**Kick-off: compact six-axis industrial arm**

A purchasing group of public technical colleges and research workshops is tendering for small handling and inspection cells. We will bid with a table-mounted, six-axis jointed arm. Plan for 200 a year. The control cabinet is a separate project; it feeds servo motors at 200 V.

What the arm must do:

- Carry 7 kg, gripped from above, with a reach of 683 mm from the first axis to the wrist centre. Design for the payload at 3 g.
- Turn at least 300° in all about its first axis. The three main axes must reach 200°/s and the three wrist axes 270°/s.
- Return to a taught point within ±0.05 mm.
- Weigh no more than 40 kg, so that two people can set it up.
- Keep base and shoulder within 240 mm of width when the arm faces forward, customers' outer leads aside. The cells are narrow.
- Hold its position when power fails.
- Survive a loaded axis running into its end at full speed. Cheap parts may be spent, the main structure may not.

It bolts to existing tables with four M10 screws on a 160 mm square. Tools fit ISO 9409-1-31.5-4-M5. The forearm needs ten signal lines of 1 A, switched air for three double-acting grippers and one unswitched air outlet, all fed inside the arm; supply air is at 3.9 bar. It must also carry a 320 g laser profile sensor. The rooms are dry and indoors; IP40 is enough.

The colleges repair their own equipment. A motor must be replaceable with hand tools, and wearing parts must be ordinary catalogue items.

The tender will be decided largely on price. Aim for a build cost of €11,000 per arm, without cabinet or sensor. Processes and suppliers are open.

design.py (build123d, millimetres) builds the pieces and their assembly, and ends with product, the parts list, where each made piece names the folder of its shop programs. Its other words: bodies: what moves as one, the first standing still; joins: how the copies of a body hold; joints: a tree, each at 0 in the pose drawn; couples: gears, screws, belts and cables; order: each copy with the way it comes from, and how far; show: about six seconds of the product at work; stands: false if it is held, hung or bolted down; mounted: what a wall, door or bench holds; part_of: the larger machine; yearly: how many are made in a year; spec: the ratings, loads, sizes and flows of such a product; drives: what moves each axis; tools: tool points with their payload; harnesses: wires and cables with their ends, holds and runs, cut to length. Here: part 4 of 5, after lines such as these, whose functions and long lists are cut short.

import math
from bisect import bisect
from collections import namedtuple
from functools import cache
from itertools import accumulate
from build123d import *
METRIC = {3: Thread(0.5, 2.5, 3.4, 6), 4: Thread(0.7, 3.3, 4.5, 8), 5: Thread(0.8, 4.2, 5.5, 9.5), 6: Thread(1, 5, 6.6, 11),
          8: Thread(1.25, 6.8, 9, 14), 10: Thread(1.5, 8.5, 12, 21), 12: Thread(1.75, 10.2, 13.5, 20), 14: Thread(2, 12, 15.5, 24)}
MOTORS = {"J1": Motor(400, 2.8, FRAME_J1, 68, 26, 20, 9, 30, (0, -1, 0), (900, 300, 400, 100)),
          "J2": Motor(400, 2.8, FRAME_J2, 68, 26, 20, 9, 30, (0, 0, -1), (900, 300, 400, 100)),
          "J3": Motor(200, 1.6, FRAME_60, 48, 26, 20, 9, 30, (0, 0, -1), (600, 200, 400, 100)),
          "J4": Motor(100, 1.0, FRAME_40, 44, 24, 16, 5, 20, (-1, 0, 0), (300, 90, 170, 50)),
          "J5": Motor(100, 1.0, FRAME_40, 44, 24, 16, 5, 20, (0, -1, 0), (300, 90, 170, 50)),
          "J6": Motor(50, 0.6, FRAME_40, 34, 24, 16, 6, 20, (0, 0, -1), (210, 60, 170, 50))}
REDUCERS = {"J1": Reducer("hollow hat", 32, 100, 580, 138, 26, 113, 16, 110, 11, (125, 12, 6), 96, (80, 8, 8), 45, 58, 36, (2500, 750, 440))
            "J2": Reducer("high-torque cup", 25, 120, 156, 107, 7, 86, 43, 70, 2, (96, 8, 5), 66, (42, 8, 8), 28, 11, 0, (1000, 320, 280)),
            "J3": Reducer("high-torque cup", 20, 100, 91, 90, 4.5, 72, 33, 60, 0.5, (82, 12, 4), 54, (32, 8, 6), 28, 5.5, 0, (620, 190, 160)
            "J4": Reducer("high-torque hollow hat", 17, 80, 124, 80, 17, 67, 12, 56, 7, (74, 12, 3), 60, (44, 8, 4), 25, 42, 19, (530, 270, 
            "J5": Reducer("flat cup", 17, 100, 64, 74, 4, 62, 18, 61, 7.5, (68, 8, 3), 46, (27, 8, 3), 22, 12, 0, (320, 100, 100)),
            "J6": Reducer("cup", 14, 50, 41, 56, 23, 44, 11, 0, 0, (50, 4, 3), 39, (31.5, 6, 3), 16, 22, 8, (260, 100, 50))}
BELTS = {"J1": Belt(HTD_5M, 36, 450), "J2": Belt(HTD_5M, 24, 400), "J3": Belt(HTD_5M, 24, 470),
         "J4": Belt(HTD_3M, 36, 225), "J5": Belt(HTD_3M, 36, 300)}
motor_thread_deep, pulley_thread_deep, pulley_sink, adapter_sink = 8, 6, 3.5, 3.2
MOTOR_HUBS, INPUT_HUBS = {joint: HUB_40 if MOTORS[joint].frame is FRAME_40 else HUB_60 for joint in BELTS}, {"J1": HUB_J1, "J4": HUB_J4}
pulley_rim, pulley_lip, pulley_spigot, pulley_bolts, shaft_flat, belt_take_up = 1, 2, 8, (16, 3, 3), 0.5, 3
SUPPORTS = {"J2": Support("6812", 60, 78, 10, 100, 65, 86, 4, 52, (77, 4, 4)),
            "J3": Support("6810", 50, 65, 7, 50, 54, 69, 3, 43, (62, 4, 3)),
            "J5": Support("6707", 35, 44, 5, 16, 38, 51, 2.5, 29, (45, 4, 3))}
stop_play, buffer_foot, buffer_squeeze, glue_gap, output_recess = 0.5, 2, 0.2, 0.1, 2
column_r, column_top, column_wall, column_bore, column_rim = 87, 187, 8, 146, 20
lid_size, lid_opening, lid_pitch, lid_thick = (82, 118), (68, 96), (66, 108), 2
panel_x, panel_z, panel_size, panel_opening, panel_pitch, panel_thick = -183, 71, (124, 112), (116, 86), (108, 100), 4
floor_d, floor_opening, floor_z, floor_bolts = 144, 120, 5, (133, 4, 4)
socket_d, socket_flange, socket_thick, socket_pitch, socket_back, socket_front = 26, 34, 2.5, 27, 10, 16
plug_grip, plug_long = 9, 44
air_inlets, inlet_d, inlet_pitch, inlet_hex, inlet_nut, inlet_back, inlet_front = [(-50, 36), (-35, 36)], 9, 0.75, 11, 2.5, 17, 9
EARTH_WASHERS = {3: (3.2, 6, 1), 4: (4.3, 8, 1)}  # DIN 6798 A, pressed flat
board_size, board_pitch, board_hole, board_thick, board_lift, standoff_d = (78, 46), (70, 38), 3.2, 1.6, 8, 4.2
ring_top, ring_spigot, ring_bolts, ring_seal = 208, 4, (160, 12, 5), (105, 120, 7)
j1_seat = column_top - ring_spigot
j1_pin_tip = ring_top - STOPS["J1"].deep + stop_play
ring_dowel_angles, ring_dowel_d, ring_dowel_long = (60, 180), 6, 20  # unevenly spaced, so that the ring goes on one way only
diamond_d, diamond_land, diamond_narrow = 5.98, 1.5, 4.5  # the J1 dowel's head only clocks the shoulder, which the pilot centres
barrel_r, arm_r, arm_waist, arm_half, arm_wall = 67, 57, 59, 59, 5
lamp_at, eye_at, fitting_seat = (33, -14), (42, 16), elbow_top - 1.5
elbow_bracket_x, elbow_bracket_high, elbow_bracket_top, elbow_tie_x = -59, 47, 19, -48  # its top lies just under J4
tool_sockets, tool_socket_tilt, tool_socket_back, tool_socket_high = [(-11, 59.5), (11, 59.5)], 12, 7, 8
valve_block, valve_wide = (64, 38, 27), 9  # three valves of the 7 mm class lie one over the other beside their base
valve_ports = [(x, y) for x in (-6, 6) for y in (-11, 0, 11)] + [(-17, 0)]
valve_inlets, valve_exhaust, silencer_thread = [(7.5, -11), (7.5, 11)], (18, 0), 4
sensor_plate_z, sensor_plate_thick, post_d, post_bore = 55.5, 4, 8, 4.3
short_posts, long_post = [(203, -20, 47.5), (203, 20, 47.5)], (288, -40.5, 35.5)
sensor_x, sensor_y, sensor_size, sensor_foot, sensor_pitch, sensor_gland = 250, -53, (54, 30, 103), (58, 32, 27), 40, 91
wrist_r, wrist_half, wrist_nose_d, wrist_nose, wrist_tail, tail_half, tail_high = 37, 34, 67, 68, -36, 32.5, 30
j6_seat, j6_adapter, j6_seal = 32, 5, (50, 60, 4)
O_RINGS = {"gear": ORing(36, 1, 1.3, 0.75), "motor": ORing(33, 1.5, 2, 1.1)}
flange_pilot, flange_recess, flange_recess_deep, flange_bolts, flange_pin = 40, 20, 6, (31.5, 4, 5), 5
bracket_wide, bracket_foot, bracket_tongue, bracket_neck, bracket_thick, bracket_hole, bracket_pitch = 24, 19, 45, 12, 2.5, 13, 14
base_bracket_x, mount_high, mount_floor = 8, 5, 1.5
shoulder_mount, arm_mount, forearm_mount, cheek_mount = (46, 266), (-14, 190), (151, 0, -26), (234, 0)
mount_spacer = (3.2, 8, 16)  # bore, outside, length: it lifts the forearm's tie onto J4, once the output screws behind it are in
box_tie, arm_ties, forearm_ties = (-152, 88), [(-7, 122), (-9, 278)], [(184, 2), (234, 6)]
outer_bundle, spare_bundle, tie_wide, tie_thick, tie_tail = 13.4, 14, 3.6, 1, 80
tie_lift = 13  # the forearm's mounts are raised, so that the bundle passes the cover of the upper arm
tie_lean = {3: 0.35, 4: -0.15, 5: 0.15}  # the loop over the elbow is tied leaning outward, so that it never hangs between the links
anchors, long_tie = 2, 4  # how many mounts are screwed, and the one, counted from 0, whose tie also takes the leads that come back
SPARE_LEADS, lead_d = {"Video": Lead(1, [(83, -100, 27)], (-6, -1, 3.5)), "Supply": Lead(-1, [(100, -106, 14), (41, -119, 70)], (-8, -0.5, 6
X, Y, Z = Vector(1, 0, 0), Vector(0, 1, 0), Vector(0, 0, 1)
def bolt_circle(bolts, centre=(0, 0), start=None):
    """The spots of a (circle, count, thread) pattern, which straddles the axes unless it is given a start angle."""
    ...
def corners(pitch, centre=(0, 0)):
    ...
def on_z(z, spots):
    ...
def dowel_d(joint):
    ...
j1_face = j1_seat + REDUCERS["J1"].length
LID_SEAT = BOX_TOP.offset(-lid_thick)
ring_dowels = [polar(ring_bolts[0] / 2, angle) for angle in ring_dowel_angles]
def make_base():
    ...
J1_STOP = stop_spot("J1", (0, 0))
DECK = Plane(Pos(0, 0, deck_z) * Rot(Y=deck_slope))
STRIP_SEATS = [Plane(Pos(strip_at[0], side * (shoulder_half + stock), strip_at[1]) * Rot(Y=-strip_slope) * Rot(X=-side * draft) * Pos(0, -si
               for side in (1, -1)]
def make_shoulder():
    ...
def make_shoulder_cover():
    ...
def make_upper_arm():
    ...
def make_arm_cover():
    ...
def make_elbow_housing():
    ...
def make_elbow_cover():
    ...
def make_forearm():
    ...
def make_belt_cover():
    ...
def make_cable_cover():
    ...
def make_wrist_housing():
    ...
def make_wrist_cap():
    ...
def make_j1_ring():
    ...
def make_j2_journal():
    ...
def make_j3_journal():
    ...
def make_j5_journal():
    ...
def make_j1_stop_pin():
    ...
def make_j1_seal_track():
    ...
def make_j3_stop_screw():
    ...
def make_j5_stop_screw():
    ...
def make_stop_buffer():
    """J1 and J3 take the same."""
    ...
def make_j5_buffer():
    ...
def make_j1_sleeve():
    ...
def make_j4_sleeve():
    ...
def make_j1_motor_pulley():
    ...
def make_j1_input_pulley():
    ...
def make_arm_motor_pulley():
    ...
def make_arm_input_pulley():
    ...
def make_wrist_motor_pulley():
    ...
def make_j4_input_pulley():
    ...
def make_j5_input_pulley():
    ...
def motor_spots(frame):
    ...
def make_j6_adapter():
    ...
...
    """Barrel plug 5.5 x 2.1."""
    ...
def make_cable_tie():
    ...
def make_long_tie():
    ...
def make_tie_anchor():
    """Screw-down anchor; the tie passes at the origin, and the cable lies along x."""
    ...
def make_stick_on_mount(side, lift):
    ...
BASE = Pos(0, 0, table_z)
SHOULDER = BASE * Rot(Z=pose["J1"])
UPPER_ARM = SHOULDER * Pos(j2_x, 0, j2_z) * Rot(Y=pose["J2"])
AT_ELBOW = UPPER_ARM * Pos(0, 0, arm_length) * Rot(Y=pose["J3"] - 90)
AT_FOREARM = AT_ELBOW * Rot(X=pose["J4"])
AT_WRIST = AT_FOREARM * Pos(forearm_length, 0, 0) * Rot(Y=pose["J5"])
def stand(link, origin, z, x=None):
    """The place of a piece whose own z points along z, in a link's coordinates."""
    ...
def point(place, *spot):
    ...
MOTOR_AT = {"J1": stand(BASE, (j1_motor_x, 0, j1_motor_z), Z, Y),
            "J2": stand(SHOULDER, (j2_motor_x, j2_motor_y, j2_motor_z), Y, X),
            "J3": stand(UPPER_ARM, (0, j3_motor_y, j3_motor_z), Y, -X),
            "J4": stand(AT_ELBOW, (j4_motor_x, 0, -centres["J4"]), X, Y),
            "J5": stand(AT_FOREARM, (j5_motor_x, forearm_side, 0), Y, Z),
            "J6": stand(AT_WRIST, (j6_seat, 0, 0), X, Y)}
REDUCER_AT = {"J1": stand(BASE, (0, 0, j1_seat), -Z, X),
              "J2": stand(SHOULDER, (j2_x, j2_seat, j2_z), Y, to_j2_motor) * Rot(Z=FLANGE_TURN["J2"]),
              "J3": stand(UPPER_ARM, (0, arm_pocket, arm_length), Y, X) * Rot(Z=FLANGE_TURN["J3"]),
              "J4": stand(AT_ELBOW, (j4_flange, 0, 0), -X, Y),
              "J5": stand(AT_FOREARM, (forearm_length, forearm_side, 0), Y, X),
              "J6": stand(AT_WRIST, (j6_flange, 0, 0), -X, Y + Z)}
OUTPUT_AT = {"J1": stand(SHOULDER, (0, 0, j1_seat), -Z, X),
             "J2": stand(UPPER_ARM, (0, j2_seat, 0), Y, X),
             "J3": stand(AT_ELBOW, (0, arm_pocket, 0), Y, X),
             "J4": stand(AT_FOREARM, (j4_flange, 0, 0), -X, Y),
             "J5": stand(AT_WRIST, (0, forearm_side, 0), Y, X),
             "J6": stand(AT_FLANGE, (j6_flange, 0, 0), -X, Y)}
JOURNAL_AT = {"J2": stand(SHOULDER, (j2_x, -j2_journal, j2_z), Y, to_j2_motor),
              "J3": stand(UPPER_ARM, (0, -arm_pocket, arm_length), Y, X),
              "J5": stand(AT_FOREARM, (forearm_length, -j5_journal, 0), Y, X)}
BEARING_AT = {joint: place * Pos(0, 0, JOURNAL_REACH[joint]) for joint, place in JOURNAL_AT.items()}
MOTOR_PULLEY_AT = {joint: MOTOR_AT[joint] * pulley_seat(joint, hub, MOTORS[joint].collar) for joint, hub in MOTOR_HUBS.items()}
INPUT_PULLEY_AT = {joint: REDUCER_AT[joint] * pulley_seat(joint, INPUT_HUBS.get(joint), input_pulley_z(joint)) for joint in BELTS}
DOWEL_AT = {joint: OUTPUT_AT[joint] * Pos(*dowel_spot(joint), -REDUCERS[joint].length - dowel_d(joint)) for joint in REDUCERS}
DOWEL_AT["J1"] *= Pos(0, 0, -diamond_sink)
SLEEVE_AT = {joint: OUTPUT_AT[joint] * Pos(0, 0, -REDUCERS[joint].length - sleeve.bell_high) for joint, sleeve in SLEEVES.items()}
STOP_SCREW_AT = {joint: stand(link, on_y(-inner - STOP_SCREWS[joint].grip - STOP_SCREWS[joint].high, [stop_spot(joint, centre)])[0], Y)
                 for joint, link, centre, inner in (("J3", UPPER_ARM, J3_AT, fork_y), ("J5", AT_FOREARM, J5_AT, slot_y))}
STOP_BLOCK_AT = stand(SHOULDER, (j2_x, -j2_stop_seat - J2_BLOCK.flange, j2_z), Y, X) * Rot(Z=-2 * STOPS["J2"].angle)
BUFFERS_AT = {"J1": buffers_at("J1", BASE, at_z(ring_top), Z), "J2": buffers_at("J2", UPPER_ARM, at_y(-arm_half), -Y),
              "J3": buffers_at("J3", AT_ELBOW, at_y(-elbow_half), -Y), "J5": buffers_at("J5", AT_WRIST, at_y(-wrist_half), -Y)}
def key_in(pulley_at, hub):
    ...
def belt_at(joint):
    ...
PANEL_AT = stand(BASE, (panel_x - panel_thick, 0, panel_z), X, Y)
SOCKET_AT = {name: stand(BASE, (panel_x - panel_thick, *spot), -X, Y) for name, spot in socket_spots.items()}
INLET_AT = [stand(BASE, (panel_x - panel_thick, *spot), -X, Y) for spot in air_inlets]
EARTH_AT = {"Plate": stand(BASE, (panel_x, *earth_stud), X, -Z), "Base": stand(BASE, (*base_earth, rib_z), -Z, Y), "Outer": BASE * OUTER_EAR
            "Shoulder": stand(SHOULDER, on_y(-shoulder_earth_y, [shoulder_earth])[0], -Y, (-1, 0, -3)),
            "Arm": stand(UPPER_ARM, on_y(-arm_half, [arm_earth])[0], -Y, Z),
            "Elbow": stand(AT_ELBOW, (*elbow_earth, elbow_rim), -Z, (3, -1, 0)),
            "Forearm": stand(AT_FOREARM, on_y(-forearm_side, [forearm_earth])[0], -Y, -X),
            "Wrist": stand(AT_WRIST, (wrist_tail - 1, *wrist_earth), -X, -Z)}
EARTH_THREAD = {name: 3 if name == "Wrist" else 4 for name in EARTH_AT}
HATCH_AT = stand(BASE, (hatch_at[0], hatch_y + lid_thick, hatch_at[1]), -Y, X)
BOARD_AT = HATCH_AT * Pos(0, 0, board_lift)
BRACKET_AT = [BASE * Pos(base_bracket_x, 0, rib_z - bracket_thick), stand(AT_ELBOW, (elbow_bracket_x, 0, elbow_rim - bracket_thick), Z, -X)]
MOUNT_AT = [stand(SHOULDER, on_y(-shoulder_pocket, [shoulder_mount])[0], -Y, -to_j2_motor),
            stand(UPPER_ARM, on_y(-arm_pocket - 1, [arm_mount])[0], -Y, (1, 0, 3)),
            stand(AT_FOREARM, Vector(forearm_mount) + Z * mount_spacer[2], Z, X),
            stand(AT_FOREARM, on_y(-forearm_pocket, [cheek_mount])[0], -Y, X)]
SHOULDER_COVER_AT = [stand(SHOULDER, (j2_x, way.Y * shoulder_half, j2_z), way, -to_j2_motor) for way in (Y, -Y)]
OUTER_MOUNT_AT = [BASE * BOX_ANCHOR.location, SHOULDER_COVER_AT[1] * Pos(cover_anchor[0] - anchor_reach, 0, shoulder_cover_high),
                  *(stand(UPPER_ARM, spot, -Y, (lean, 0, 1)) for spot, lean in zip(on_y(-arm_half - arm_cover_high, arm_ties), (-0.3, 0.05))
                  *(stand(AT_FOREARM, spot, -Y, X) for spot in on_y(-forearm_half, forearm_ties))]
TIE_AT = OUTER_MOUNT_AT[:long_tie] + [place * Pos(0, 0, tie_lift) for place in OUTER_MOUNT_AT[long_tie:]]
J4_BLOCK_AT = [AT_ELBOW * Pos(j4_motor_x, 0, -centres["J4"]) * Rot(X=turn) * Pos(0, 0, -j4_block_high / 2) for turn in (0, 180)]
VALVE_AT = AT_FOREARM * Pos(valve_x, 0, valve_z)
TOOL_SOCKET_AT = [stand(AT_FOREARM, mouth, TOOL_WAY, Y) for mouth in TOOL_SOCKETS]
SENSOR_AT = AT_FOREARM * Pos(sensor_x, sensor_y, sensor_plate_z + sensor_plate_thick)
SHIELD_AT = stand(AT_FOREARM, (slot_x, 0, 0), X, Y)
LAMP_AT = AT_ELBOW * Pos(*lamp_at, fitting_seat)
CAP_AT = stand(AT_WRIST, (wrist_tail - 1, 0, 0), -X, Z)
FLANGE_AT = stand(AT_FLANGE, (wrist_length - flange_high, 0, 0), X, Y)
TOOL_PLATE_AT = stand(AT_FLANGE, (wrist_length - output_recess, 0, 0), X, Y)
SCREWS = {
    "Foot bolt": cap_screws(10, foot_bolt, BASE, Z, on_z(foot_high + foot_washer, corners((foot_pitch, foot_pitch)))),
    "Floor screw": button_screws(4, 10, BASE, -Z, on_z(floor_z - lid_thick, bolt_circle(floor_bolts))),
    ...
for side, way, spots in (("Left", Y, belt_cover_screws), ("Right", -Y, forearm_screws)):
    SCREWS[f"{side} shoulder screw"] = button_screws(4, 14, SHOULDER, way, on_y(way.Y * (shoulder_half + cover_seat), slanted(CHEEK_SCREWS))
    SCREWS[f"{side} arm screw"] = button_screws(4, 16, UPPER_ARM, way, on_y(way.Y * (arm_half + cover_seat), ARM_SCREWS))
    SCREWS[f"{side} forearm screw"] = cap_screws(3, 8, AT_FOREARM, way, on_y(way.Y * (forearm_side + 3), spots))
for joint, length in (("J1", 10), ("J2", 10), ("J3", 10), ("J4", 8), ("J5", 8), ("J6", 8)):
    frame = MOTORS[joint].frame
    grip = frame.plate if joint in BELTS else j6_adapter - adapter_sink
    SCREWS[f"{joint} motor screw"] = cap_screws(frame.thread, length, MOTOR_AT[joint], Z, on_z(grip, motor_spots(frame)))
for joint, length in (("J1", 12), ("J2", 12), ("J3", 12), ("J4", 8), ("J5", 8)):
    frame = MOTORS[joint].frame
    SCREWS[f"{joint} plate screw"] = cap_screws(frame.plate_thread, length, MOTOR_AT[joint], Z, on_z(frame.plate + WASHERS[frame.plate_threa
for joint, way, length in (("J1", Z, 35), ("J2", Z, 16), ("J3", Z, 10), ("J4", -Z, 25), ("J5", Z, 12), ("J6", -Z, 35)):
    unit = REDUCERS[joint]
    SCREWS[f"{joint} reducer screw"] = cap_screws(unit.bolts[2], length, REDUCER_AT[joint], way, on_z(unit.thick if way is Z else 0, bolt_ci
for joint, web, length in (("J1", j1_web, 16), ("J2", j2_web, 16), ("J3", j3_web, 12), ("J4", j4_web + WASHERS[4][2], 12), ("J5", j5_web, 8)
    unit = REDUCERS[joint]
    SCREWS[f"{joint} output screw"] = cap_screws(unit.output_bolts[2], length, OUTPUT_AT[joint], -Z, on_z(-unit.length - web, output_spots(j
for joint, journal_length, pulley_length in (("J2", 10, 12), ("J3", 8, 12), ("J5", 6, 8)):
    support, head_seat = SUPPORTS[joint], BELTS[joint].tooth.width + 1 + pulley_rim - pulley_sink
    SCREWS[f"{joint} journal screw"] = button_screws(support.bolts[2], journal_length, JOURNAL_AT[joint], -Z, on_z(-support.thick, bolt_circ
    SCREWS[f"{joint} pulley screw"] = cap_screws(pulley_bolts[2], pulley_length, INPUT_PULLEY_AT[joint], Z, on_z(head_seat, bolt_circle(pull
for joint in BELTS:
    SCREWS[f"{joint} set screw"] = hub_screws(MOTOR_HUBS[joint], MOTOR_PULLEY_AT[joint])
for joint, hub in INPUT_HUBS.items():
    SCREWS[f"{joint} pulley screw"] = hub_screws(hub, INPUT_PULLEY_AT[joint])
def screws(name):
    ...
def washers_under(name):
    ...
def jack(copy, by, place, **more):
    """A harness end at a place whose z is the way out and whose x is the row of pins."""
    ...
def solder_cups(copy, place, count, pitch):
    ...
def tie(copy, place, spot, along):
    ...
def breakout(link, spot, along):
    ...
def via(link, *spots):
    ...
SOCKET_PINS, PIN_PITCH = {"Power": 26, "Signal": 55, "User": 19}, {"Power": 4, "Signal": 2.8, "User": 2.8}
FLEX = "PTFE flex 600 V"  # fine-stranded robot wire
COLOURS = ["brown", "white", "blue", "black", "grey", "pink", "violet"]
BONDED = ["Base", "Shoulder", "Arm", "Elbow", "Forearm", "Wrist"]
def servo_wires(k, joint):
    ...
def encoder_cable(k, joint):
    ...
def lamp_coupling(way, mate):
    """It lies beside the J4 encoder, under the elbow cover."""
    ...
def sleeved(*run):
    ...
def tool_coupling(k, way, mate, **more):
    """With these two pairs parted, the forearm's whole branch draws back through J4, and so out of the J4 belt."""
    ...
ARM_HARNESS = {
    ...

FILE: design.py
    "ends": {
        **{name: solder_cups(f"{name} socket-1", stand(SOCKET_AT[name], (0, 0, -socket_back), -Z), pins, PIN_PITCH[name]) for name, pins in SOCKET_PINS.items()},
        **{f"{joint} {name}": jack(f"{joint} motor encoder-1", by, MOTOR_AT[joint] * mouth.location, keyed="the only one of its kind in its link")
           for joint, motor in MOTORS.items() for name, by, mouth in zip(("motor", "encoder"), ("Micro-Fit 2x3", "JST PH 7"), motor_sockets(motor))},
        "cells": {"board": "Battery board-1", "ref": "J1"}, "monitor": {"board": "Battery board-1", "ref": "J2"},
        **{f"{name} earth": jack(f"{name} earth screw-1", f"ring M{EARTH_THREAD[name]}", stand(EARTH_AT[name], (0, 0, 0), X, Z)) for name in ("Plate", *BONDED)},
        "lamp": lamp_coupling(Z, "Lamp tail.coupling"),
        "valves": jack("Valve manifold-1", "JST XH 8", VALVE_AT * VALVE_SOCKET.location, keyed="by its housing", fitted_in_place=True),
        **{f"inlet {k}": jack(f"Air inlet-{k}", "fitting", stand(place, (0, 0, -inlet_back), -Z)) for k, place in enumerate(INLET_AT, 1)},
        **{f"air {k}": jack("Valve manifold-1", "fitting", stand(VALVE_AT, spot, -Z)) for k, spot in enumerate(on_z(-valve_block[2], valve_inlets), 1)},
        **{f"tool {k}": tool_coupling(k, X, f"Tool tail {k}.coupling") for k in (1, 2)}},
    "holds": {"left": breakout(BASE, (-85, 38, 62), (2, -1, -1)), "right": breakout(BASE, (-85, -40, 50), (3, 1, -1)), "foot": breakout(BASE, (-34, 0, 16), (4, 0, -1)),
              "base": tie("Cable bracket-1", BRACKET_AT[0], (-base_bracket_x, 0, bracket_tongue - 15), Z),
              "shoulder": tie("Tie mount-1", MOUNT_AT[0], (0, 0, mount_high + 7.5), X),
              "arm": tie("Tie mount-2", MOUNT_AT[1], (0, 0, mount_high + 5.6), X),
              "elbow": tie("Elbow bracket-1", AT_ELBOW, (elbow_tie_x, 0, 0), X),
              "forearm": tie("Tie mount-3", MOUNT_AT[2], (0, 0, mount_high + 5.3), X),
              "cheek": tie("Tie mount-4", MOUNT_AT[3], (0, 0, mount_high + 2.8), X),
              "tail": tie("J6 motor encoder-1", AT_WRIST, (-39, -21, 0), X)},  # this tie goes round the encoder's cap

    "runs": [["Power", 105, *via(BASE, (-130, 43, 92)), "left"], ["Plate earth", 135, *via(BASE, (-177, 14, 76), (-168, 37, 78), (-130, 38, 82)), "left"],
             ["cells", 70, *via(BASE, (-130, 37, 68)), "left"], ["monitor", 45, *via(BASE, (-108, 40, 72)), "left"],
             ["Signal", 110, *via(BASE, (-135, -44, 85)), "right"], ["User", 95, *via(BASE, (-135, -44, 60)), "right"],
             ["inlet 1", 92, *via(BASE, (-135, -51, 44)), "right"], ["inlet 2", 92, *via(BASE, (-135, -40, 44)), "right"],
             ["left", 85, *via(BASE, (-55, 14, 36)), "foot"], ["right", 80, *via(BASE, (-55, -16, 32)), "foot"],
             ["J1 motor", 75, *via(BASE, (-70, -5, 23)), "foot"], ["J1 encoder", 80, *via(BASE, (-70, 4, 23)), "foot"],
             ["foot", 105, *via(BASE, (-8, 22, 20), (14, 42, 14), (36, 32, 10)), "Base earth"],
             ["foot", 52, *via(BASE, (-8, 0, 18)), "base"],
             sleeved("base", 340, *via(BASE, (0, 0, 140)), *via(SHOULDER, (0, 5, 195), (0, -8, 218), (0, -35, 227), (2, -60, 233), (20, -78, 245)), "shoulder"),
             ["shoulder", 125, *via(SHOULDER, (55, -88, 280), (40, -91, 292), (18, -88, 278), (3, -74, 260)), "J2 motor"],
             ["shoulder", 128, *via(SHOULDER, (57, -87, 283), (43, -91, 301), (20, -88, 292), (4, -74, 273)), "J2 encoder"],
             ["shoulder", 82, *via(SHOULDER, (60, -78, 277), (75, -82, 275), (68, -82, 263), (58, -76, 256)), "Shoulder earth"],
             sleeved("shoulder", 390, *via(SHOULDER, (72, -87, 296), (94, -88, 332), (105, -68, 350)),
                     *via(UPPER_ARM, (0, -38, 0), (-8, -20, 24), (-37, -24, 70), (-41, -44, 102), (-40, -63, 130), (-28, -66, 162)), "arm"),
             ["arm", 140, *via(UPPER_ARM, (-5, -69, 206), (8, -69, 206), (12, -69, 185), (4, -68, 140)), "J3 motor"],
             ["arm", 170, *via(UPPER_ARM, (-4, -69, 210), (15, -69, 213), (24, -69, 190), (16, -69, 150), (5, -68, 120)), "J3 encoder"],
             ["arm", 70, *via(UPPER_ARM, (-6, -63, 212), (8, -62, 228), (20, -61, 222)), "Arm earth"],
             sleeved("arm", 298, *via(UPPER_ARM, (-3, -66, 235), (0, -66, 272)),
                     *via(AT_ELBOW, (0, -45, 3), (-6, -24, 19), (-26, -15, 39), (-50, -7, 43), (-71, -1, 22)), "elbow"),
             ["elbow", 80, *via(AT_ELBOW, (-37, -9, -5), (-38, -25, -18), (-47, -33, -38)), "J4 motor"],
             ["elbow", 115, *via(AT_ELBOW, (-34, -8, -2), (-33, -25, -10), (-50, -37, -40)), "J4 encoder"],
             ["elbow", 70, *via(AT_ELBOW, (-39, 8, -2), (-47, 22, -6), (-54, 29, -20)), "lamp"],
             ["elbow", 85, *via(AT_ELBOW, (-39, -9, -3), (-42, -21, -14), (-46, -27, -32), (-47, -28, -46)), "Elbow earth"],
             sleeved("elbow", 200, "forearm"),
             *(["forearm", 150, *via(AT_FOREARM, (168, y, -11), (160, 2.4 * y, -25), (140, 2.7 * y, -20), (144, 1.6 * y, -4), (164, y, 4)), f"air {k}"] for k, (x, y) in enumerate(valve_inlets, 1)),
             ["forearm", 125, *via(AT_FOREARM, (163, 3, 8), (148, 6, 15), (116, 4, 19), (110, 0, 30)), "valves"],
             *(["forearm", 65, *via(AT_FOREARM, (162, 0.8 * y, 3), (150, 2 * y, 8)), f"tool {k}"] for k, (y, _) in enumerate(tool_sockets, 1)),
             ["forearm", 50, *via(AT_FOREARM, (161, -9, -4), (154, -22, -8)), "J5 motor"],
             ["forearm", 120, *via(AT_FOREARM, (167, -2, 8), (156, -6, 17), (144, -18, 13), (154, -30, 7)), "J5 encoder"],
             ["forearm", 130, *via(AT_FOREARM, (166, -8, -10), (174, -25, -26), (187, -43, -25), (205, -49, -14), (220, -50, -2)), "cheek"],
             ["cheek", 56, *via(AT_FOREARM, (220, -52, -4), (224, -50, -17)), "Forearm earth"],
             sleeved("cheek", 140, *via(AT_FOREARM, (262, -51, -3), (284, -52, -6), (295, -41, -3)), *via(AT_WRIST, (-5, -26, 0), (-30, -23.5, 0)), "tail"),
             ["tail", 33, *via(AT_WRIST, (-54, -13, 3)), "J6 motor"], ["tail", 49, *via(AT_WRIST, (-57, -7, -2)), "J6 encoder"],
             ["tail", 87, *via(AT_WRIST, (-50, -14, -12), (-50, 14, -14), (-43, 25, -14)), "Wrist earth"]],
    "wires": [*(wire for k, joint in enumerate(MOTORS) for wire in servo_wires(k, joint)),
              ["PE", "Power.25", "Plate earth.1", "1.5 mm2 600 V green-yellow"], ["PE", "Power.26", "Base earth.1", "1.5 mm2 600 V green-yellow"],
              *(["PE", f"{link} earth.1", f"{next_link} earth.1", f"0.75 mm2 {FLEX} green-yellow"] for link, next_link in zip(BONDED, BONDED[1:])),
              ["LAMP", "Signal.45", "lamp.1", f"AWG28 {FLEX} violet", 0.02], ["0V_BRAKE", "Signal.46", "lamp.2", f"AWG28 {FLEX} blue", 0.02],
              ["BAT_MON", "monitor.1", "Signal.31", f"AWG28 {FLEX} orange"], ["BAT-", "monitor.2", "Signal.32", f"AWG28 {FLEX} brown"],
              *([f"TOOL{k + 1}", f"User.{k + 1}", f"tool {k // 5 + 1}.{k % 5 + 1}", f"AWG28 {FLEX} {COLOURS[k % 5]}", 1] for k in range(10)),
              *([f"VALVE{k}" if k else "+24V", f"User.{k + 11}", f"valves.{k + 1}", f"AWG28 {FLEX} {colour}", 0.05] for k, colour in enumerate(COLOURS))],
    "cables": [*(encoder_cable(k, joint) for k, joint in enumerate(MOTORS)),
               *({"kind": "PU hose 4x2.5 grey", "d": 4, "from": f"inlet {k}", "to": f"air {k}"} for k in (1, 2))],
}


def on_table(x, y, d):
    """Where a cable leaves for the cabinet."""
    return {"by": "open", "at": point(BASE, x, y, d / 2 + 0.5), "out": (2, 1, 0)}


def cores_at(end):
    """Net, pin, pin, colour and amps of each conductor of the inner harness at one of its sockets."""
    loose = [[net, pin, pin, wire.split()[-1] + " 1.5 mm2" * wire.startswith("1.5"), *amps] for net, *ends, wire, amps in ((*w[:4], w[4:]) for w in ARM_HARNESS["wires"])
             for name, pin in (each.split(".") for each in ends) if name == end]
    return loose + [[net, pin, pin, *rest] for cable in ARM_HARNESS["cables"] if cable["from"] == end for net, pin, _, *rest in cable["cores"]]


def controller_cable(name, kind, d, length, x, y):
    plug = jack(f"{name} socket-1", f"M23 {SOCKET_PINS[name]}", SOCKET_AT[name] * Pos(0, 0, socket_front + plug_long), drawn=f"{name} plug-1", keyed="by its insert")
    return {"name": f"{name} cable", "ends": {"plug": plug, "cabinet": on_table(x, y, d)}, "runs": [["plug", length, "cabinet"]],
            "cables": [{"kind": kind, "d": d, "from": "plug", "to": "cabinet", "cores": cores_at(name)}]}


def air_line(k, length, x, y):
    return {"name": f"Air line {k}", "ends": {"inlet": jack(f"Air inlet-{k}", "fitting", INLET_AT[k - 1] * Pos(0, 0, inlet_front)), "supply": on_table(x, y, 4)},
            "runs": [["inlet", length, "supply"]], "cables": [{"kind": "PU hose 4x2.5 grey", "d": 4, "from": "inlet", "to": "supply"}]}


def tool_tail(k):
    """The wires that a tool socket comes with; their housing goes on once the socket is screwed in."""
    y = tool_sockets[k - 1][0]
    return {"name": f"Tool tail {k}", "after": ARM_HARNESS["after"],
            "ends": {"socket": jack(f"Tool socket-{k}", "lead", stand(TOOL_SOCKET_AT[k - 1], (0, 0, -tool_socket_back), -Z, X), pitch=1),
                     "coupling": tool_coupling(k, -X, f"Arm.tool {k}", fitted_in_place=True)},
            "runs": [["socket", 62, *via(AT_FOREARM, (105, y, 50), (107, 1.5 * y, 25)), "coupling"]],
            "wires": [[net, f"coupling.{pin}", f"socket.{pin}", f"AWG28 {FLEX} {colour}", amps] for net, pin, _, colour, amps in cores_at(f"tool {k}")]}


# The lamp comes with its leads and their plug, which passes through its tapped hole.
LAMP_TAIL = {"name": "Lamp tail", "after": ARM_HARNESS["after"],
             "ends": {"lamp": jack("Lamp-1", "lead", stand(LAMP_AT, (0, 0, -10), -Z), pitch=1.5), "coupling": lamp_coupling(-Z, "Arm.lamp")},
             "holds": {"cup": {"by": "glue", "on": "Elbow housing-1", **breakout(AT_ELBOW, (-44.5, 34, 0), Z)}},
             "runs": [["lamp", 140, *via(AT_ELBOW, (28, -4, 40), (10, 24, 50), (-28, 34, 40)), "cup", 90, *via(AT_ELBOW, (-42, 32, -40), (-46, 29, -60)), "coupling"]],
             "wires": [[net, f"coupling.{pin}", f"lamp.{pin}", f"AWG28 {FLEX} {colour}", amps] for net, pin, _, colour, amps in cores_at("lamp")]}


OUTER_MOUNTS = [f"{name}-{k + 1}" for name, count in (("Tie anchor", anchors), ("Adhesive mount", long_tie - anchors), ("Raised mount", len(forearm_ties))) for k in range(count)]
OUTER_TIES = [f"Cable tie-{k}" for k in range(1, len(OUTER_MOUNT_AT))]
OUTER_TIES.insert(long_tie, "Long tie-1")
# Three cables are tied along the outside: one feeds the sensor and carries its signals, and a camera's video and supply leads are looped back unused.
# The loop round J1 has 45 to spare at the end of the range.
OUTER_HARNESS = {
    "name": "Outer",
    "ends": {"cabinet": on_table(-360, -130, 14),
             "sensor": jack("Sensor-1", "lead", stand(SENSOR_AT, (sensor_size[0] / 2 + 10, 0, sensor_gland - 3), X - Z)),
             **{name: jack(f"{name} plug-1", "lead", stand(AT_FOREARM, lead_start(name), X)) for name in SPARE_LEADS}},
    "holds": {f"tie {k + 1}": {"by": OUTER_TIES[k], **breakout(place, (0, 0, mount_high + outer_bundle / 2), (1, 0, tie_lean.get(k, 0)))} for k, place in enumerate(TIE_AT)},
    "runs": [["cabinet", 240, *via(BASE, (-292, -110, 34), (-223, -90, 73)), "tie 1"],
             {"via": ["tie 1", 540, *via(BASE, (-60, -100, 120), (10, -130, 142), (46, -178, 158), (22, -224, 172), (-36, -216, 188), (-62, -170, 212), (-45, -126, 238)),
                      "tie 2", 305, *via(BASE, (68, -112, 326), (122, -113, 350), (150, -110, 382), (136, -102, 418), (107, -92, 449)), "tie 3"], "cover": "ties"},
             ["tie 3", 157.5, *via(UPPER_ARM, (-14, -87, 190)), "tie 4"],
             {"via": ["tie 4", 415, *via(UPPER_ARM, (2, -92, 334), (30, -97, 371), (66, -100, 378), (101, -98, 359), (116, -94, 308), (104, -87, 233)), "tie 5"], "cover": "ties"},
             ["tie 5", 50.8, "tie 6", 208, *via(AT_FOREARM, (292, -81, 14), (321, -72, 41), (320, -60, 72), (308, -54, 108)), "sensor"],
             ["tie 6", 265, *via(AT_FOREARM, (293, -91, 12), (328, -111, 12), (324, -137, 3), (286, -137, -11), (229, -111, -3)), "Video"],
             ["tie 6", 315, *via(AT_FOREARM, (290, -89, 4), (335, -101, -8), (344, -121, -35), (301, -131, -44), (242, -115, -23)), "Supply"]],
    "cables": [{"kind": "14x0.08 screened robot cable PTFE, one twisted pair", "d": 4.6, "from": "cabinet", "to": "sensor",
                "cores": [["+24V", "1", "1", "brown", 0.2], ["0V", "2", "2", "blue", 0.2], ["RS485_A", "3", "3", "white"], ["RS485_B", "4", "4", "black"],
                          *([f"SENSOR{k + 1}", f"{k + 9}", f"{k + 5}", colour] for k, colour in enumerate(
                              ["green", "yellow", "grey", "pink", "red", "violet", "orange", "grey-pink", "red-blue", "white-green"]))]},
               {"kind": "2x0.14 screened robot cable grey", "d": lead_d, "from": "cabinet", "to": "Video", "cores": [["VIDEO", "5", "1", "white"], ["VIDEO_RETURN", "6", "2", "black"]]},
               {"kind": "2x0.75 robot cable", "d": lead_d, "from": "cabinet", "to": "Supply", "cores": [["+12V", "7", "1", "red", 1], ["0V", "8", "2", "black", 1]]}],
}
HARNESSES = [ARM_HARNESS, OUTER_HARNESS, LAMP_TAIL, tool_tail(1), tool_tail(2), air_line(1, 200, -350, -150), air_line(2, 200, -365, -113),
             controller_cable("Power", "26x0.5 screened cable 600 V", 14, 240, -440, -30), controller_cable("Signal", "23x2x0.14 screened cable grey", 12, 220, -425, -70),
             controller_cable("User", "19x0.14 cable", 8, 180, -395, -92)]


# ================================================================ assembly
if __name__ == "__main__":
    shoulder_cover, arm_cover, ear_strip, ring_dowel = make_shoulder_cover(), make_arm_cover(), make_ear_strip(), make_dowel(ring_dowel_d, ring_dowel_long)
    stop_buffer, j2_buffer, j5_buffer = make_stop_buffer(), make_j2_buffer(), make_j5_buffer()
    arm_motor_pulley, arm_input_pulley, wrist_motor_pulley = make_arm_motor_pulley(), make_arm_input_pulley(), make_wrist_motor_pulley()
    panel_socket, cable_plug, air_inlet, tool_socket, tool_cap = make_panel_socket(), make_cable_plug(), make_air_inlet(), make_tool_socket(), make_tool_cap()
    wrist_motor_plate, motor_block, lock_nut, blanking_plug = make_wrist_motor_plate(), make_j4_motor_block(), make_inlet_nut(), make_blanking_plug()
    lock_washer, standoff, short_post = make_tube(*EARTH_WASHERS[4]), make_tube(3, standoff_d, board_lift), make_post(short_posts[0])
    tie_mount, tie_anchor, cable_tie = make_tie_mount(), make_tie_anchor(), make_cable_tie()
    stick_on_mount, raised_mount = make_stick_on_mount(19, 0), make_stick_on_mount(25, tie_lift)

    assembly = Compound(children=[
        BASE * make_base(),  # Base-1
        *washers_under("Foot bolt"),  # Foot washer
        BASE * Pos(0, 0, floor_z - lid_thick) * make_floor_plate(),  # Floor plate-1
        BASE * LID_SEAT.location * make_box_lid(),  # Box lid-1
        PANEL_AT * make_connector_plate(),  # Connector plate-1
        SOCKET_AT["Power"] * panel_socket,  # Power socket-1
        SOCKET_AT["Signal"] * panel_socket,  # Signal socket-1
        SOCKET_AT["User"] * panel_socket,  # User socket-1
        SOCKET_AT["Power"] * Pos(0, 0, socket_front) * cable_plug,  # Power plug-1
        SOCKET_AT["Signal"] * Pos(0, 0, socket_front) * cable_plug,  # Signal plug-1
        SOCKET_AT["User"] * Pos(0, 0, socket_front) * cable_plug,  # User plug-1
        *[place * air_inlet for place in INLET_AT],  # Air inlet
        *[place * Pos(0, 0, -panel_thick - inlet_nut) * lock_nut for place in INLET_AT],  # Inlet nut
        HATCH_AT * make_battery_hatch(),  # Battery hatch-1
        *[HATCH_AT * Pos(*spot) * standoff for spot in corners(board_pitch)],  # Board standoff
        BOARD_AT * make_battery_board(),  # Battery board-1
        BASE * Pos(0, 0, j1_seat) * make_j1_ring(),  # J1 ring-1
        *[BASE * Pos(spot) * ring_dowel for spot in on_z(column_top - ring_dowel_long / 2, ring_dowels)],  # Ring dowel
        *screws("Foot bolt"),  # Foot bolt
        *screws("Floor screw"),  # Floor screw
        *screws("Base bracket screw"),  # Base bracket screw
        *screws("Lid screw"),  # Lid screw
        *screws("Connector plate screw"),  # Connector plate screw
        *screws("Socket screw"),  # Socket screw
        *[place * lock_washer for name, place in EARTH_AT.items() if name != "Wrist"],  # Earth washer
        EARTH_AT["Wrist"] * make_tube(*EARTH_WASHERS[3]),  # Wrist earth washer-1
        *screws("Plate earth screw"),  # Plate earth screw
        *screws("Base earth screw"),  # Base earth screw
        *screws("Outer earth screw"),  # Outer earth screw
        *screws("Shoulder earth screw"),  # Shoulder earth screw
        *screws("Arm earth screw"),  # Arm earth screw
        *screws("Elbow earth screw"),  # Elbow earth screw
        *screws("Forearm earth screw"),  # Forearm earth screw
        *screws("Wrist earth screw"),  # Wrist earth screw
        *screws("Hatch screw"),  # Hatch screw
        *screws("Board screw"),  # Board screw
        *screws("Ring screw"),  # Ring screw

        MOTOR_AT["J1"] * make_motor_stator(MOTORS["J1"]),  # J1 motor stator-1
        MOTOR_AT["J1"] * make_motor_rotor("J1"),  # J1 motor rotor-1
        MOTOR_AT["J1"] * make_motor_brake(MOTORS["J1"]),  # J1 motor brake-1
        MOTOR_AT["J1"] * make_motor_encoder(MOTORS["J1"]),  # J1 motor encoder-1
        MOTOR_AT["J1"] * make_j1_motor_plate(),  # J1 motor plate-1
        REDUCER_AT["J1"] * make_reducer_housing(REDUCERS["J1"]),  # J1 reducer housing-1
        OUTPUT_AT["J1"] * make_reducer_output("J1"),  # J1 reducer output-1
        REDUCER_AT["J1"] * make_wave_generator("J1"),  # J1 wave generator-1
        *screws("J1 motor screw"),  # J1 motor screw
        *screws("J1 reducer screw"),  # J1 reducer screw
        *screws("J1 output screw"),  # J1 output screw
        MOTOR_PULLEY_AT["J1"] * make_j1_motor_pulley(),  # J1 motor pulley-1
        INPUT_PULLEY_AT["J1"] * make_j1_input_pulley(),  # J1 input pulley-1
        belt_at("J1") * make_belt("J1"),  # J1 belt-1
        DOWEL_AT["J1"] * make_diamond_pin(dowel_d("J1")),  # J1 dowel-1
        *screws("J1 plate screw"),  # J1 plate screw
        *washers_under("J1 plate screw"),  # J1 plate washer
        key_in(MOTOR_PULLEY_AT["J1"], MOTOR_HUBS["J1"]),  # J1 motor key-1
        key_in(INPUT_PULLEY_AT["J1"], INPUT_HUBS["J1"]),  # J1 input key-1
        *screws("J1 set screw"),  # J1 set screw
        *screws("J1 pulley screw"),  # J1 pulley screw
        SLEEVE_AT["J1"] * make_j1_sleeve(),  # J1 sleeve-1

        BASE * Pos(0, 0, ring_top - ring_seal[2]) * make_lip_seal(ring_seal),  # J1 seal-1
        SHOULDER * make_shoulder(),  # Shoulder-1
        SHOULDER * Pos(0, 0, j1_face - output_recess) * make_j1_seal_track(),  # J1 seal track-1
        SHOULDER * Pos(*J1_STOP, j1_pin_tip) * make_j1_stop_pin(),  # J1 stop pin-1
        *[place * stop_buffer for place in BUFFERS_AT["J1"]],  # Stop buffer
        SHOULDER * DECK.location * make_deck_lid(),  # Deck lid-1
        *[place * shoulder_cover for place in SHOULDER_COVER_AT],  # Shoulder cover
        *[SHOULDER * seat.location * ear_strip for seat in STRIP_SEATS],  # Ear strip
        *screws("Left strip screw"),  # Left strip screw
        *screws("Right strip screw"),  # Right strip screw
        *screws("Deck screw"),  # Deck screw
        *screws("Left shoulder screw"),  # Left shoulder screw
        *screws("Right shoulder screw"),  # Right shoulder screw

        MOTOR_AT["J2"] * make_motor_stator(MOTORS["J2"]),  # J2 motor stator-1
        MOTOR_AT["J2"] * make_motor_rotor("J2"),  # J2 motor rotor-1
        MOTOR_AT["J2"] * make_motor_brake(MOTORS["J2"]),  # J2 motor brake-1
        MOTOR_AT["J2"] * make_motor_encoder(MOTORS["J2"]),  # J2 motor encoder-1
        MOTOR_AT["J2"] * make_j2_motor_plate(),  # J2 motor plate-1
        REDUCER_AT["J2"] * make_reducer_housing(REDUCERS["J2"]),  # J2 reducer housing-1
        OUTPUT_AT["J2"] * make_reducer_output("J2"),  # J2 reducer output-1
        REDUCER_AT["J2"] * make_wave_generator("J2"),  # J2 wave generator-1
        *screws("J2 motor screw"),  # J2 motor screw
        *screws("J2 reducer screw"),  # J2 reducer screw
        *screws("J2 output screw"),  # J2 output screw
        MOTOR_PULLEY_AT["J2"] * arm_motor_pulley,  # Arm motor pulley-1
        INPUT_PULLEY_AT["J2"] * arm_input_pulley,  # Arm input pulley-1
        belt_at("J2") * make_belt("J2"),  # J2 belt-1
        DOWEL_AT["J2"] * make_dowel(dowel_d("J2"), 2 * dowel_d("J2")),  # J2 dowel-1
        *screws("J2 plate screw"),  # J2 plate screw
        *washers_under("J2 plate screw"),  # J2 plate washer
        key_in(MOTOR_PULLEY_AT["J2"], MOTOR_HUBS["J2"]),  # J2 motor key-1
        *screws("J2 set screw"),  # J2 set screw
        *screws("J2 pulley screw"),  # J2 pulley screw
        JOURNAL_AT["J2"] * Pos(0, 0, -SUPPORTS["J2"].thick) * make_j2_journal(),  # J2 journal-1
        BEARING_AT["J2"] * make_bearing_ring(SUPPORTS["J2"], True),  # J2 bearing inner-1
        BEARING_AT["J2"] * make_bearing_ring(SUPPORTS["J2"], False),  # J2 bearing outer-1
        *screws("J2 journal screw"),  # J2 journal screw
        STOP_BLOCK_AT * make_j2_stop_block(),  # J2 stop block-1
        *screws("J2 block screw"),  # J2 block screw
        *[place * j2_buffer for place in BUFFERS_AT["J2"]],  # J2 buffer

        UPPER_ARM * make_upper_arm(),  # Upper arm-1
        *[stand(UPPER_ARM, way * arm_half, way, Z.cross(way)) * arm_cover for way in (Y, -Y)],  # Arm cover
        *screws("Left arm screw"),  # Left arm screw
        *screws("Right arm screw"),  # Right arm screw

        MOTOR_AT["J3"] * make_motor_stator(MOTORS["J3"]),  # J3 motor stator-1
        MOTOR_AT["J3"] * make_motor_rotor("J3"),  # J3 motor rotor-1
        MOTOR_AT["J3"] * make_motor_brake(MOTORS["J3"]),  # J3 motor brake-1
        MOTOR_AT["J3"] * make_motor_encoder(MOTORS["J3"]),  # J3 motor encoder-1
        MOTOR_AT["J3"] * make_motor_plate(),  # Motor plate-1
        REDUCER_AT["J3"] * make_reducer_housing(REDUCERS["J3"]),  # J3 reducer housing-1
        OUTPUT_AT["J3"] * make_reducer_output("J3"),  # J3 reducer output-1
        REDUCER_AT["J3"] * make_wave_generator("J3"),  # J3 wave generator-1
        *screws("J3 motor screw"),  # J3 motor screw
        *screws("J3 reducer screw"),  # J3 reducer screw
        *screws("J3 output screw"),  # J3 output screw
        MOTOR_PULLEY_AT["J3"] * arm_motor_pulley,  # Arm motor pulley-2
        INPUT_PULLEY_AT["J3"] * arm_input_pulley,  # Arm input pulley-2
        belt_at("J3") * make_belt("J3"),  # J3 belt-1
        DOWEL_AT["J3"] * make_dowel(dowel_d("J3"), 2 * dowel_d("J3")),  # J3 dowel-1
        *screws("J3 plate screw"),  # J3 plate screw
        *washers_under("J3 plate screw"),  # J3 plate washer
        key_in(MOTOR_PULLEY_AT["J3"], MOTOR_HUBS["J3"]),  # J3 motor key-1
        *screws("J3 set screw"),  # J3 set screw
        *screws("J3 pulley screw"),  # J3 pulley screw
        JOURNAL_AT["J3"] * Pos(0, 0, -SUPPORTS["J3"].thick) * make_j3_journal(),  # J3 journal-1
        BEARING_AT["J3"] * make_bearing_ring(SUPPORTS["J3"], True),  # J3 bearing inner-1
        BEARING_AT["J3"] * make_bearing_ring(SUPPORTS["J3"], False),  # J3 bearing outer-1
        *screws("J3 journal screw"),  # J3 journal screw
        STOP_SCREW_AT["J3"] * make_j3_stop_screw(),  # J3 stop screw-1
        *[place * stop_buffer for place in BUFFERS_AT["J3"]],  # Stop buffer

        AT_ELBOW * make_elbow_housing(),  # Elbow housing-1
        AT_ELBOW * make_elbow_cover(),  # Elbow cover-1
        AT_ELBOW * Pos(*eye_at, fitting_seat) * make_eye_bolt(),  # Eye bolt-1
        LAMP_AT * make_lamp(),  # Lamp-1
        *screws("Elbow bracket screw"),  # Elbow bracket screw
        *screws("Elbow cover screw"),  # Elbow cover screw

        MOTOR_AT["J4"] * make_motor_stator(MOTORS["J4"]),  # J4 motor stator-1
        MOTOR_AT["J4"] * make_motor_rotor("J4"),  # J4 motor rotor-1
        MOTOR_AT["J4"] * make_motor_brake(MOTORS["J4"]),  # J4 motor brake-1
        MOTOR_AT["J4"] * make_motor_encoder(MOTORS["J4"]),  # J4 motor encoder-1
        MOTOR_AT["J4"] * wrist_motor_plate,  # Wrist motor plate-1
        *[place * motor_block for place in J4_BLOCK_AT],  # J4 motor block
        *screws("J4 block screw"),  # J4 block screw
        REDUCER_AT["J4"] * make_reducer_housing(REDUCERS["J4"]),  # J4 reducer housing-1
        OUTPUT_AT["J4"] * make_reducer_output("J4"),  # J4 reducer output-1
        REDUCER_AT["J4"] * make_wave_generator("J4"),  # J4 wave generator-1
        *screws("J4 motor screw"),  # J4 motor screw
        *screws("J4 reducer screw"),  # J4 reducer screw
        *screws("J4 output screw"),  # J4 output screw
        *washers_under("J4 output screw"),  # J4 output washer
        MOTOR_PULLEY_AT["J4"] * wrist_motor_pulley,  # Wrist motor pulley-1
        INPUT_PULLEY_AT["J4"] * make_j4_input_pulley(),  # J4 input pulley-1
        belt_at("J4") * make_belt("J4"),  # J4 belt-1
        DOWEL_AT["J4"] * make_dowel(dowel_d("J4"), 2 * dowel_d("J4")),  # J4 dowel-1
        *screws("J4 plate screw"),  # J4 plate screw
        *washers_under("J4 plate screw"),  # J4 plate washer
        key_in(MOTOR_PULLEY_AT["J4"], MOTOR_HUBS["J4"]),  # J4 motor key-1
        key_in(INPUT_PULLEY_AT["J4"], INPUT_HUBS["J4"]),  # J4 input key-1
        *screws("J4 set screw"),  # J4 set screw
        *screws("J4 pulley screw"),  # J4 pulley screw
        SLEEVE_AT["J4"] * make_j4_sleeve(),  # J4 sleeve-1

        AT_FOREARM * make_forearm(),  # Forearm-1
        AT_FOREARM * make_belt_cover(),  # Belt cover-1
        AT_FOREARM * make_cable_cover(),  # Cable cover-1
        SHIELD_AT * make_fork_shield(),  # Fork shield-1
        VALVE_AT * make_valve_plate(),  # Valve plate-1
        VALVE_AT * make_valve_manifold(),  # Valve manifold-1
        *[VALVE_AT * Pos(*spot, lid_thick + 1) * blanking_plug for spot in valve_ports],  # Blanking plug
        VALVE_AT * Pos(*valve_exhaust, lid_thick + 1) * make_silencer(),  # Silencer-1
        *[place * tool_socket for place in TOOL_SOCKET_AT],  # Tool socket
        *[place * Pos(0, 0, tool_socket_high) * tool_cap for place in TOOL_SOCKET_AT],  # Tool cap
        *[AT_FOREARM * Pos(spot) * short_post for spot in short_posts],  # Short post
        AT_FOREARM * Pos(long_post) * make_post(long_post),  # Long post-1
        AT_FOREARM * Pos(0, 0, sensor_plate_z) * make_sensor_plate(),  # Sensor plate-1
        SENSOR_AT * make_sensor(),  # Sensor-1
        *screws("Left forearm screw"),  # Left forearm screw
        *screws("Right forearm screw"),  # Right forearm screw
        *screws("Shield screw"),  # Shield screw
        *screws("Valve screw"),  # Valve screw
        *screws("Valve plate screw"),  # Valve plate screw
        *screws("Short post screw"),  # Short post screw
        *screws("Long post screw"),  # Long post screw
        *screws("Sensor screw"),  # Sensor screw

        MOTOR_AT["J5"] * make_motor_stator(MOTORS["J5"]),  # J5 motor stator-1
        MOTOR_AT["J5"] * make_motor_rotor("J5"),  # J5 motor rotor-1
        MOTOR_AT["J5"] * make_motor_brake(MOTORS["J5"]),  # J5 motor brake-1
        MOTOR_AT["J5"] * make_motor_encoder(MOTORS["J5"]),  # J5 motor encoder-1
        MOTOR_AT["J5"] * wrist_motor_plate,  # Wrist motor plate-2
        REDUCER_AT["J5"] * make_reducer_housing(REDUCERS["J5"]),  # J5 reducer housing-1
        OUTPUT_AT["J5"] * make_reducer_output("J5"),  # J5 reducer output-1
        REDUCER_AT["J5"] * make_wave_generator("J5"),  # J5 wave generator-1
        *screws("J5 motor screw"),  # J5 motor screw
        *screws("J5 reducer screw"),  # J5 reducer screw
        *screws("J5 output screw"),  # J5 output screw
        MOTOR_PULLEY_AT["J5"] * wrist_motor_pulley,  # Wrist motor pulley-2
        INPUT_PULLEY_AT["J5"] * make_j5_input_pulley(),  # J5 input pulley-1
        belt_at("J5") * make_belt("J5"),  # J5 belt-1
        DOWEL_AT["J5"] * make_dowel(dowel_d("J5"), 2 * dowel_d("J5")),  # J5 dowel-1
        *screws("J5 plate screw"),  # J5 plate screw
        *washers_under("J5 plate screw"),  # J5 plate washer
        key_in(MOTOR_PULLEY_AT["J5"], MOTOR_HUBS["J5"]),  # J5 motor key-1
        *screws("J5 set screw"),  # J5 set screw
        *screws("J5 pulley screw"),  # J5 pulley screw
        JOURNAL_AT["J5"] * Pos(0, 0, -SUPPORTS["J5"].thick) * make_j5_journal(),  # J5 journal-1
        BEARING_AT["J5"] * make_bearing_ring(SUPPORTS["J5"], True),  # J5 bearing inner-1
        BEARING_AT["J5"] * make_bearing_ring(SUPPORTS["J5"], False),  # J5 bearing outer-1
        *screws("J5 journal screw"),  # J5 journal screw
        STOP_SCREW_AT["J5"] * make_j5_stop_screw(),  # J5 stop screw-1

        *[place * j5_buffer for place in BUFFERS_AT["J5"]],  # J5 buffer

        AT_WRIST * make_wrist_housing(),  # Wrist housing-1
        CAP_AT * make_wrist_cap(),  # Wrist cap-1
        *screws("Wrist cap screw"),  # Wrist cap screw

        MOTOR_AT["J6"] * make_motor_stator(MOTORS["J6"]),  # J6 motor stator-1
        MOTOR_AT["J6"] * make_motor_rotor("J6"),  # J6 motor rotor-1
        MOTOR_AT["J6"] * make_motor_brake(MOTORS["J6"]),  # J6 motor brake-1
        MOTOR_AT["J6"] * make_motor_encoder(MOTORS["J6"]),  # J6 motor encoder-1
        MOTOR_AT["J6"] * make_j6_adapter(),  # J6 adapter-1
        MOTOR_AT["J6"] * Rot(X=180) * make_o_ring(O_RINGS["motor"]),  # J6 motor O-ring-1
        MOTOR_AT["J6"] * Pos(0, 0, j6_adapter) * make_o_ring(O_RINGS["gear"]),  # J6 gear O-ring-1
        REDUCER_AT["J6"] * make_reducer_housing(REDUCERS["J6"]),  # J6 reducer housing-1
        OUTPUT_AT["J6"] * make_reducer_output("J6"),  # J6 reducer output-1
        OUTPUT_AT["J6"] * make_wave_generator("J6"),  # J6 wave generator-1
        DOWEL_AT["J6"] * make_dowel(dowel_d("J6"), 2 * dowel_d("J6")),  # J6 dowel-1
        *screws("J6 set screw"),  # J6 set screw
        *screws("J6 motor screw"),  # J6 motor screw
        *screws("J6 reducer screw"),  # J6 reducer screw
        *screws("J6 output screw"),  # J6 output screw

        stand(AT_WRIST, (wrist_nose - j6_seal[2], 0, 0), X) * make_lip_seal(j6_seal),  # J6 seal-1
        FLANGE_AT * make_tool_flange(),  # Tool flange-1
        FLANGE_AT * Pos(flange_bolts[0] / 2, 0, flange_high - 6) * make_dowel(flange_pin, 12),  # Tool dowel-1
        TOOL_PLATE_AT * make_tool_plate(),  # Tool plate-1
        *screws("Tool plate screw"),  # Tool plate screw

        BRACKET_AT[0] * make_cable_bracket(),  # Cable bracket-1
        BRACKET_AT[1] * make_elbow_bracket(),  # Elbow bracket-1
        AT_FOREARM * Pos(forearm_mount) * make_tube(*mount_spacer),  # Mount spacer-1
        *screws("Spacer screw"),  # Spacer screw
        *[place * tie_mount for place in MOUNT_AT],  # Tie mount
        *screws("Tie mount screw"),  # Tie mount screw
        *[place * tie_anchor for place in OUTER_MOUNT_AT[:anchors]],  # Tie anchor
        *screws("Base anchor screw"),  # Base anchor screw
        *screws("Shoulder anchor screw"),  # Shoulder anchor screw
        *[place * stick_on_mount for place in OUTER_MOUNT_AT[anchors:long_tie]],  # Adhesive mount
        *[place * raised_mount for place in OUTER_MOUNT_AT[long_tie:]],  # Raised mount
        *[place * cable_tie for k, place in enumerate(TIE_AT) if k != long_tie],  # Cable tie
        TIE_AT[long_tie] * make_long_tie(),  # Long tie-1
        AT_FOREARM * make_video_plug(),  # Video plug-1
        AT_FOREARM * make_supply_plug(),  # Supply plug-1
    ])


# ================================================================ product
WHITE = "#eceef0 paint"
COUNTS = {"Foot washer": 4, "Air inlet": 2, "Board standoff": 4, "Shoulder cover": 2, "Arm cover": 2, "Tool socket": 2, "Tool cap": 2, "Short post": 2,
          "Inlet nut": 2, "J4 motor block": 2, "Ear strip": 2, "Ring dowel": len(ring_dowels), "J4 output washer": REDUCERS["J4"].output_bolts[1],
          "Blanking plug": len(valve_ports), **{f"{joint} plate washer": 4 for joint in BELTS},
          **{name: len(group.places) for name, group in SCREWS.items()}}


def every(*names):
    """All copies of the pieces named; a name with its number is that one copy."""
    return [copy for name in names for copy in ([name] if name[-1].isdigit() else [f"{name}-{k + 1}" for k in range(COUNTS.get(name, 1))])]


def of(joint, *parts):
    return [f"{joint} {part}" for part in parts]


def made(material, finish, *names):
    return {name: {"folder": name.lower().replace(" ", "_"), "material": material, "finish": finish} for name in names}


def bought(name, material, finish, grams, threads=()):
    return {"bought": name, "material": material, "finish": finish, "grams": grams, **({"threads": list(threads)} if threads else {})}


def threads(d, spots, start, end, male=False, pitch=None):
    return [{"male": male, "d": d, "pitch": pitch or METRIC[d].pitch, "from": [x, y, start], "to": [x, y, end]} for x, y in spots]


def drive_pieces(joint):
    motor, unit = MOTORS[joint], REDUCERS[joint]
    servo = f"{joint} AC servo motor 200 V {motor.watts} W {motor.amps} A, {motor.frame.side} flange, with shaft seal, 24 V spring brake and 17-bit absolute encoder"
    gear = f"{joint} strain wave reducer unit size {unit.size}, {unit.build} type, {unit.ratio}:1, with lip seals and crossed roller bearing for {unit.moment} N m of tilt"
    pulley_threads = threads(pulley_bolts[2], bolt_circle(pulley_bolts), unit.shaft_end, unit.shaft_end - pulley_thread_deep)
    generator_threads = [{"male": False, "d": 3, "pitch": METRIC[3].pitch, "from": way * (unit.shaft / 2) + Z * generator_screw_z,
                          "to": way * (unit.bore / 2 - shaft_flat) + Z * generator_screw_z} for way in (X, Y)]
    pieces = {
        "motor stator": bought(servo, "steel", "black paint", motor.grams[0], threads(motor.frame.thread, motor_spots(motor.frame), 0, -motor_thread_deep)),
        "motor rotor": bought(servo, "steel", "steel", motor.grams[1]),
        "motor brake": bought(servo, "steel", "dark grey paint", motor.grams[2]),
        "motor encoder": bought(servo, "PBT-GF30", "#8a1c1c plastic", motor.grams[3]),
        "reducer housing": bought(gear, "steel", "blackened steel", unit.grams[0]),
        "reducer output": bought(gear, "steel", "steel", unit.grams[1], threads(unit.output_bolts[2], output_spots(joint), -unit.length, output_deep(unit) - unit.length)),
        "wave generator": bought(gear, "steel", "steel", unit.grams[2], generator_threads if not unit.cap else () if unit.bore else pulley_threads),
        "dowel": {"bought": f"ISO2338 {dowel_d(joint)}x{2 * dowel_d(joint)}"}}
    if joint == "J1":
        pieces["dowel"] = bought(f"diamond locating pin with collar, hardened and ground, shank {dowel_d(joint)} m6, head {diamond_d}", "steel", "steel", 2.9)
    for name, hubs in (("motor key", MOTOR_HUBS), ("input key", INPUT_HUBS)):
        if joint in hubs:
            side, long, _ = hubs[joint].key
            pieces[name] = bought(f"parallel key DIN 6885 A {side} x {side} x {long}", "steel C45", "steel", round(side * side * long / 135, 1))
    if belt := BELTS.get(joint):
        pieces["belt"] = bought(f"timing belt HTD {belt.length}-{belt.tooth.pitch}M-{belt.tooth.width}", "rubber CR", "black rubber", round(belt.length * belt.tooth.width / 280))
        pieces["plate washer"] = {"bought": f"ISO7089 M{motor.frame.plate_thread}"}
    if s := SUPPORTS.get(joint):
        for ring in ("inner", "outer"):
            pieces[f"bearing {ring}"] = bought(f"sealed ball bearing {s.bearing}-2RS, {s.bore} x {s.outside} x {s.wide}", "bearing steel 100Cr6", "steel", s.grams / 2)
    return {f"{joint} {name}": piece for name, piece in pieces.items()}


CENTRE = [(0, 0)]
PIECES = {
    # The foundry delivers the castings solution treated and aged (T6)
    **made("aluminium A356", WHITE, "Base", "Shoulder", "Upper arm", "Elbow housing", "Forearm", "Wrist housing", "Shoulder cover", "Arm cover"),
    **made("PA12", WHITE, "Elbow cover", "Belt cover", "Cable cover", "Wrist cap"),
    **made("aluminium 6061-T6", "aluminium", "J1 ring", "J6 adapter", "J4 motor block", "Tool plate", "J1 motor pulley", "J1 input pulley", "Arm motor pulley",
           "Arm input pulley", "Wrist motor pulley", "J4 input pulley", "J5 input pulley", "Sensor plate"),
    **made("steel C45", "blackened steel", "J2 journal", "J3 journal", "J5 journal"),
    **made("alloy steel 42CrMo4", "blackened steel", "Tool flange", "J1 stop pin", "J2 stop block", "J3 stop screw", "J5 stop screw"),
    **made("TPU", "#c8862a plastic", "Stop buffer", "J5 buffer"),
    **made("acetal (POM)", "white plastic", "J1 sleeve", "J4 sleeve"),
    **made("mild steel S235", "zinc steel", "Motor plate", "J1 motor plate", "J2 motor plate", "Wrist motor plate", "Cable bracket", "Elbow bracket"),
    **made("stainless steel 304", "steel", "J1 seal track", "Ear strip"),
    **made("steel DC01", "zinc steel", "Floor plate"),
    **made("aluminium 5052-H32", WHITE, "Box lid", "Deck lid", "Battery hatch", "Fork shield"),
    **made("aluminium 5052-H32", "aluminium", "Connector plate", "Valve plate", "J2 buffer"),
    **made("FR4", "green plastic", "Battery board"),
    **{name: piece for joint in MOTORS for name, piece in drive_pieces(joint).items()},
    **{name: {"bought": f"{group.standard} M{group.d}x{group.length}", "finish": "blackened steel" if name[:2] in MOTORS else "zinc steel"} for name, group in SCREWS.items()},
    **{f"{name} socket": bought(f"circular flange socket, {pins} pins, keyed", "aluminium", "aluminium", 45,
                                threads(socket_d, CENTRE, socket_front, socket_front - plug_grip, True, 1.5)) for name, pins in SOCKET_PINS.items()},
    **{f"{name} plug": bought(f"circular cable plug, {pins} pins, keyed", "aluminium", "black paint", 70,
                              threads(socket_d, CENTRE, -plug_grip, 0, False, 1.5)) for name, pins in SOCKET_PINS.items()},
    **{name: bought(f"spacer sleeve {post_d} x {post_bore} x {long:g}", "stainless steel 304", "steel", round(0.28 * long, 1))
       for name, long in (("Short post", sensor_plate_z - short_posts[0][2]), ("Long post", sensor_plate_z - long_post[2]))},
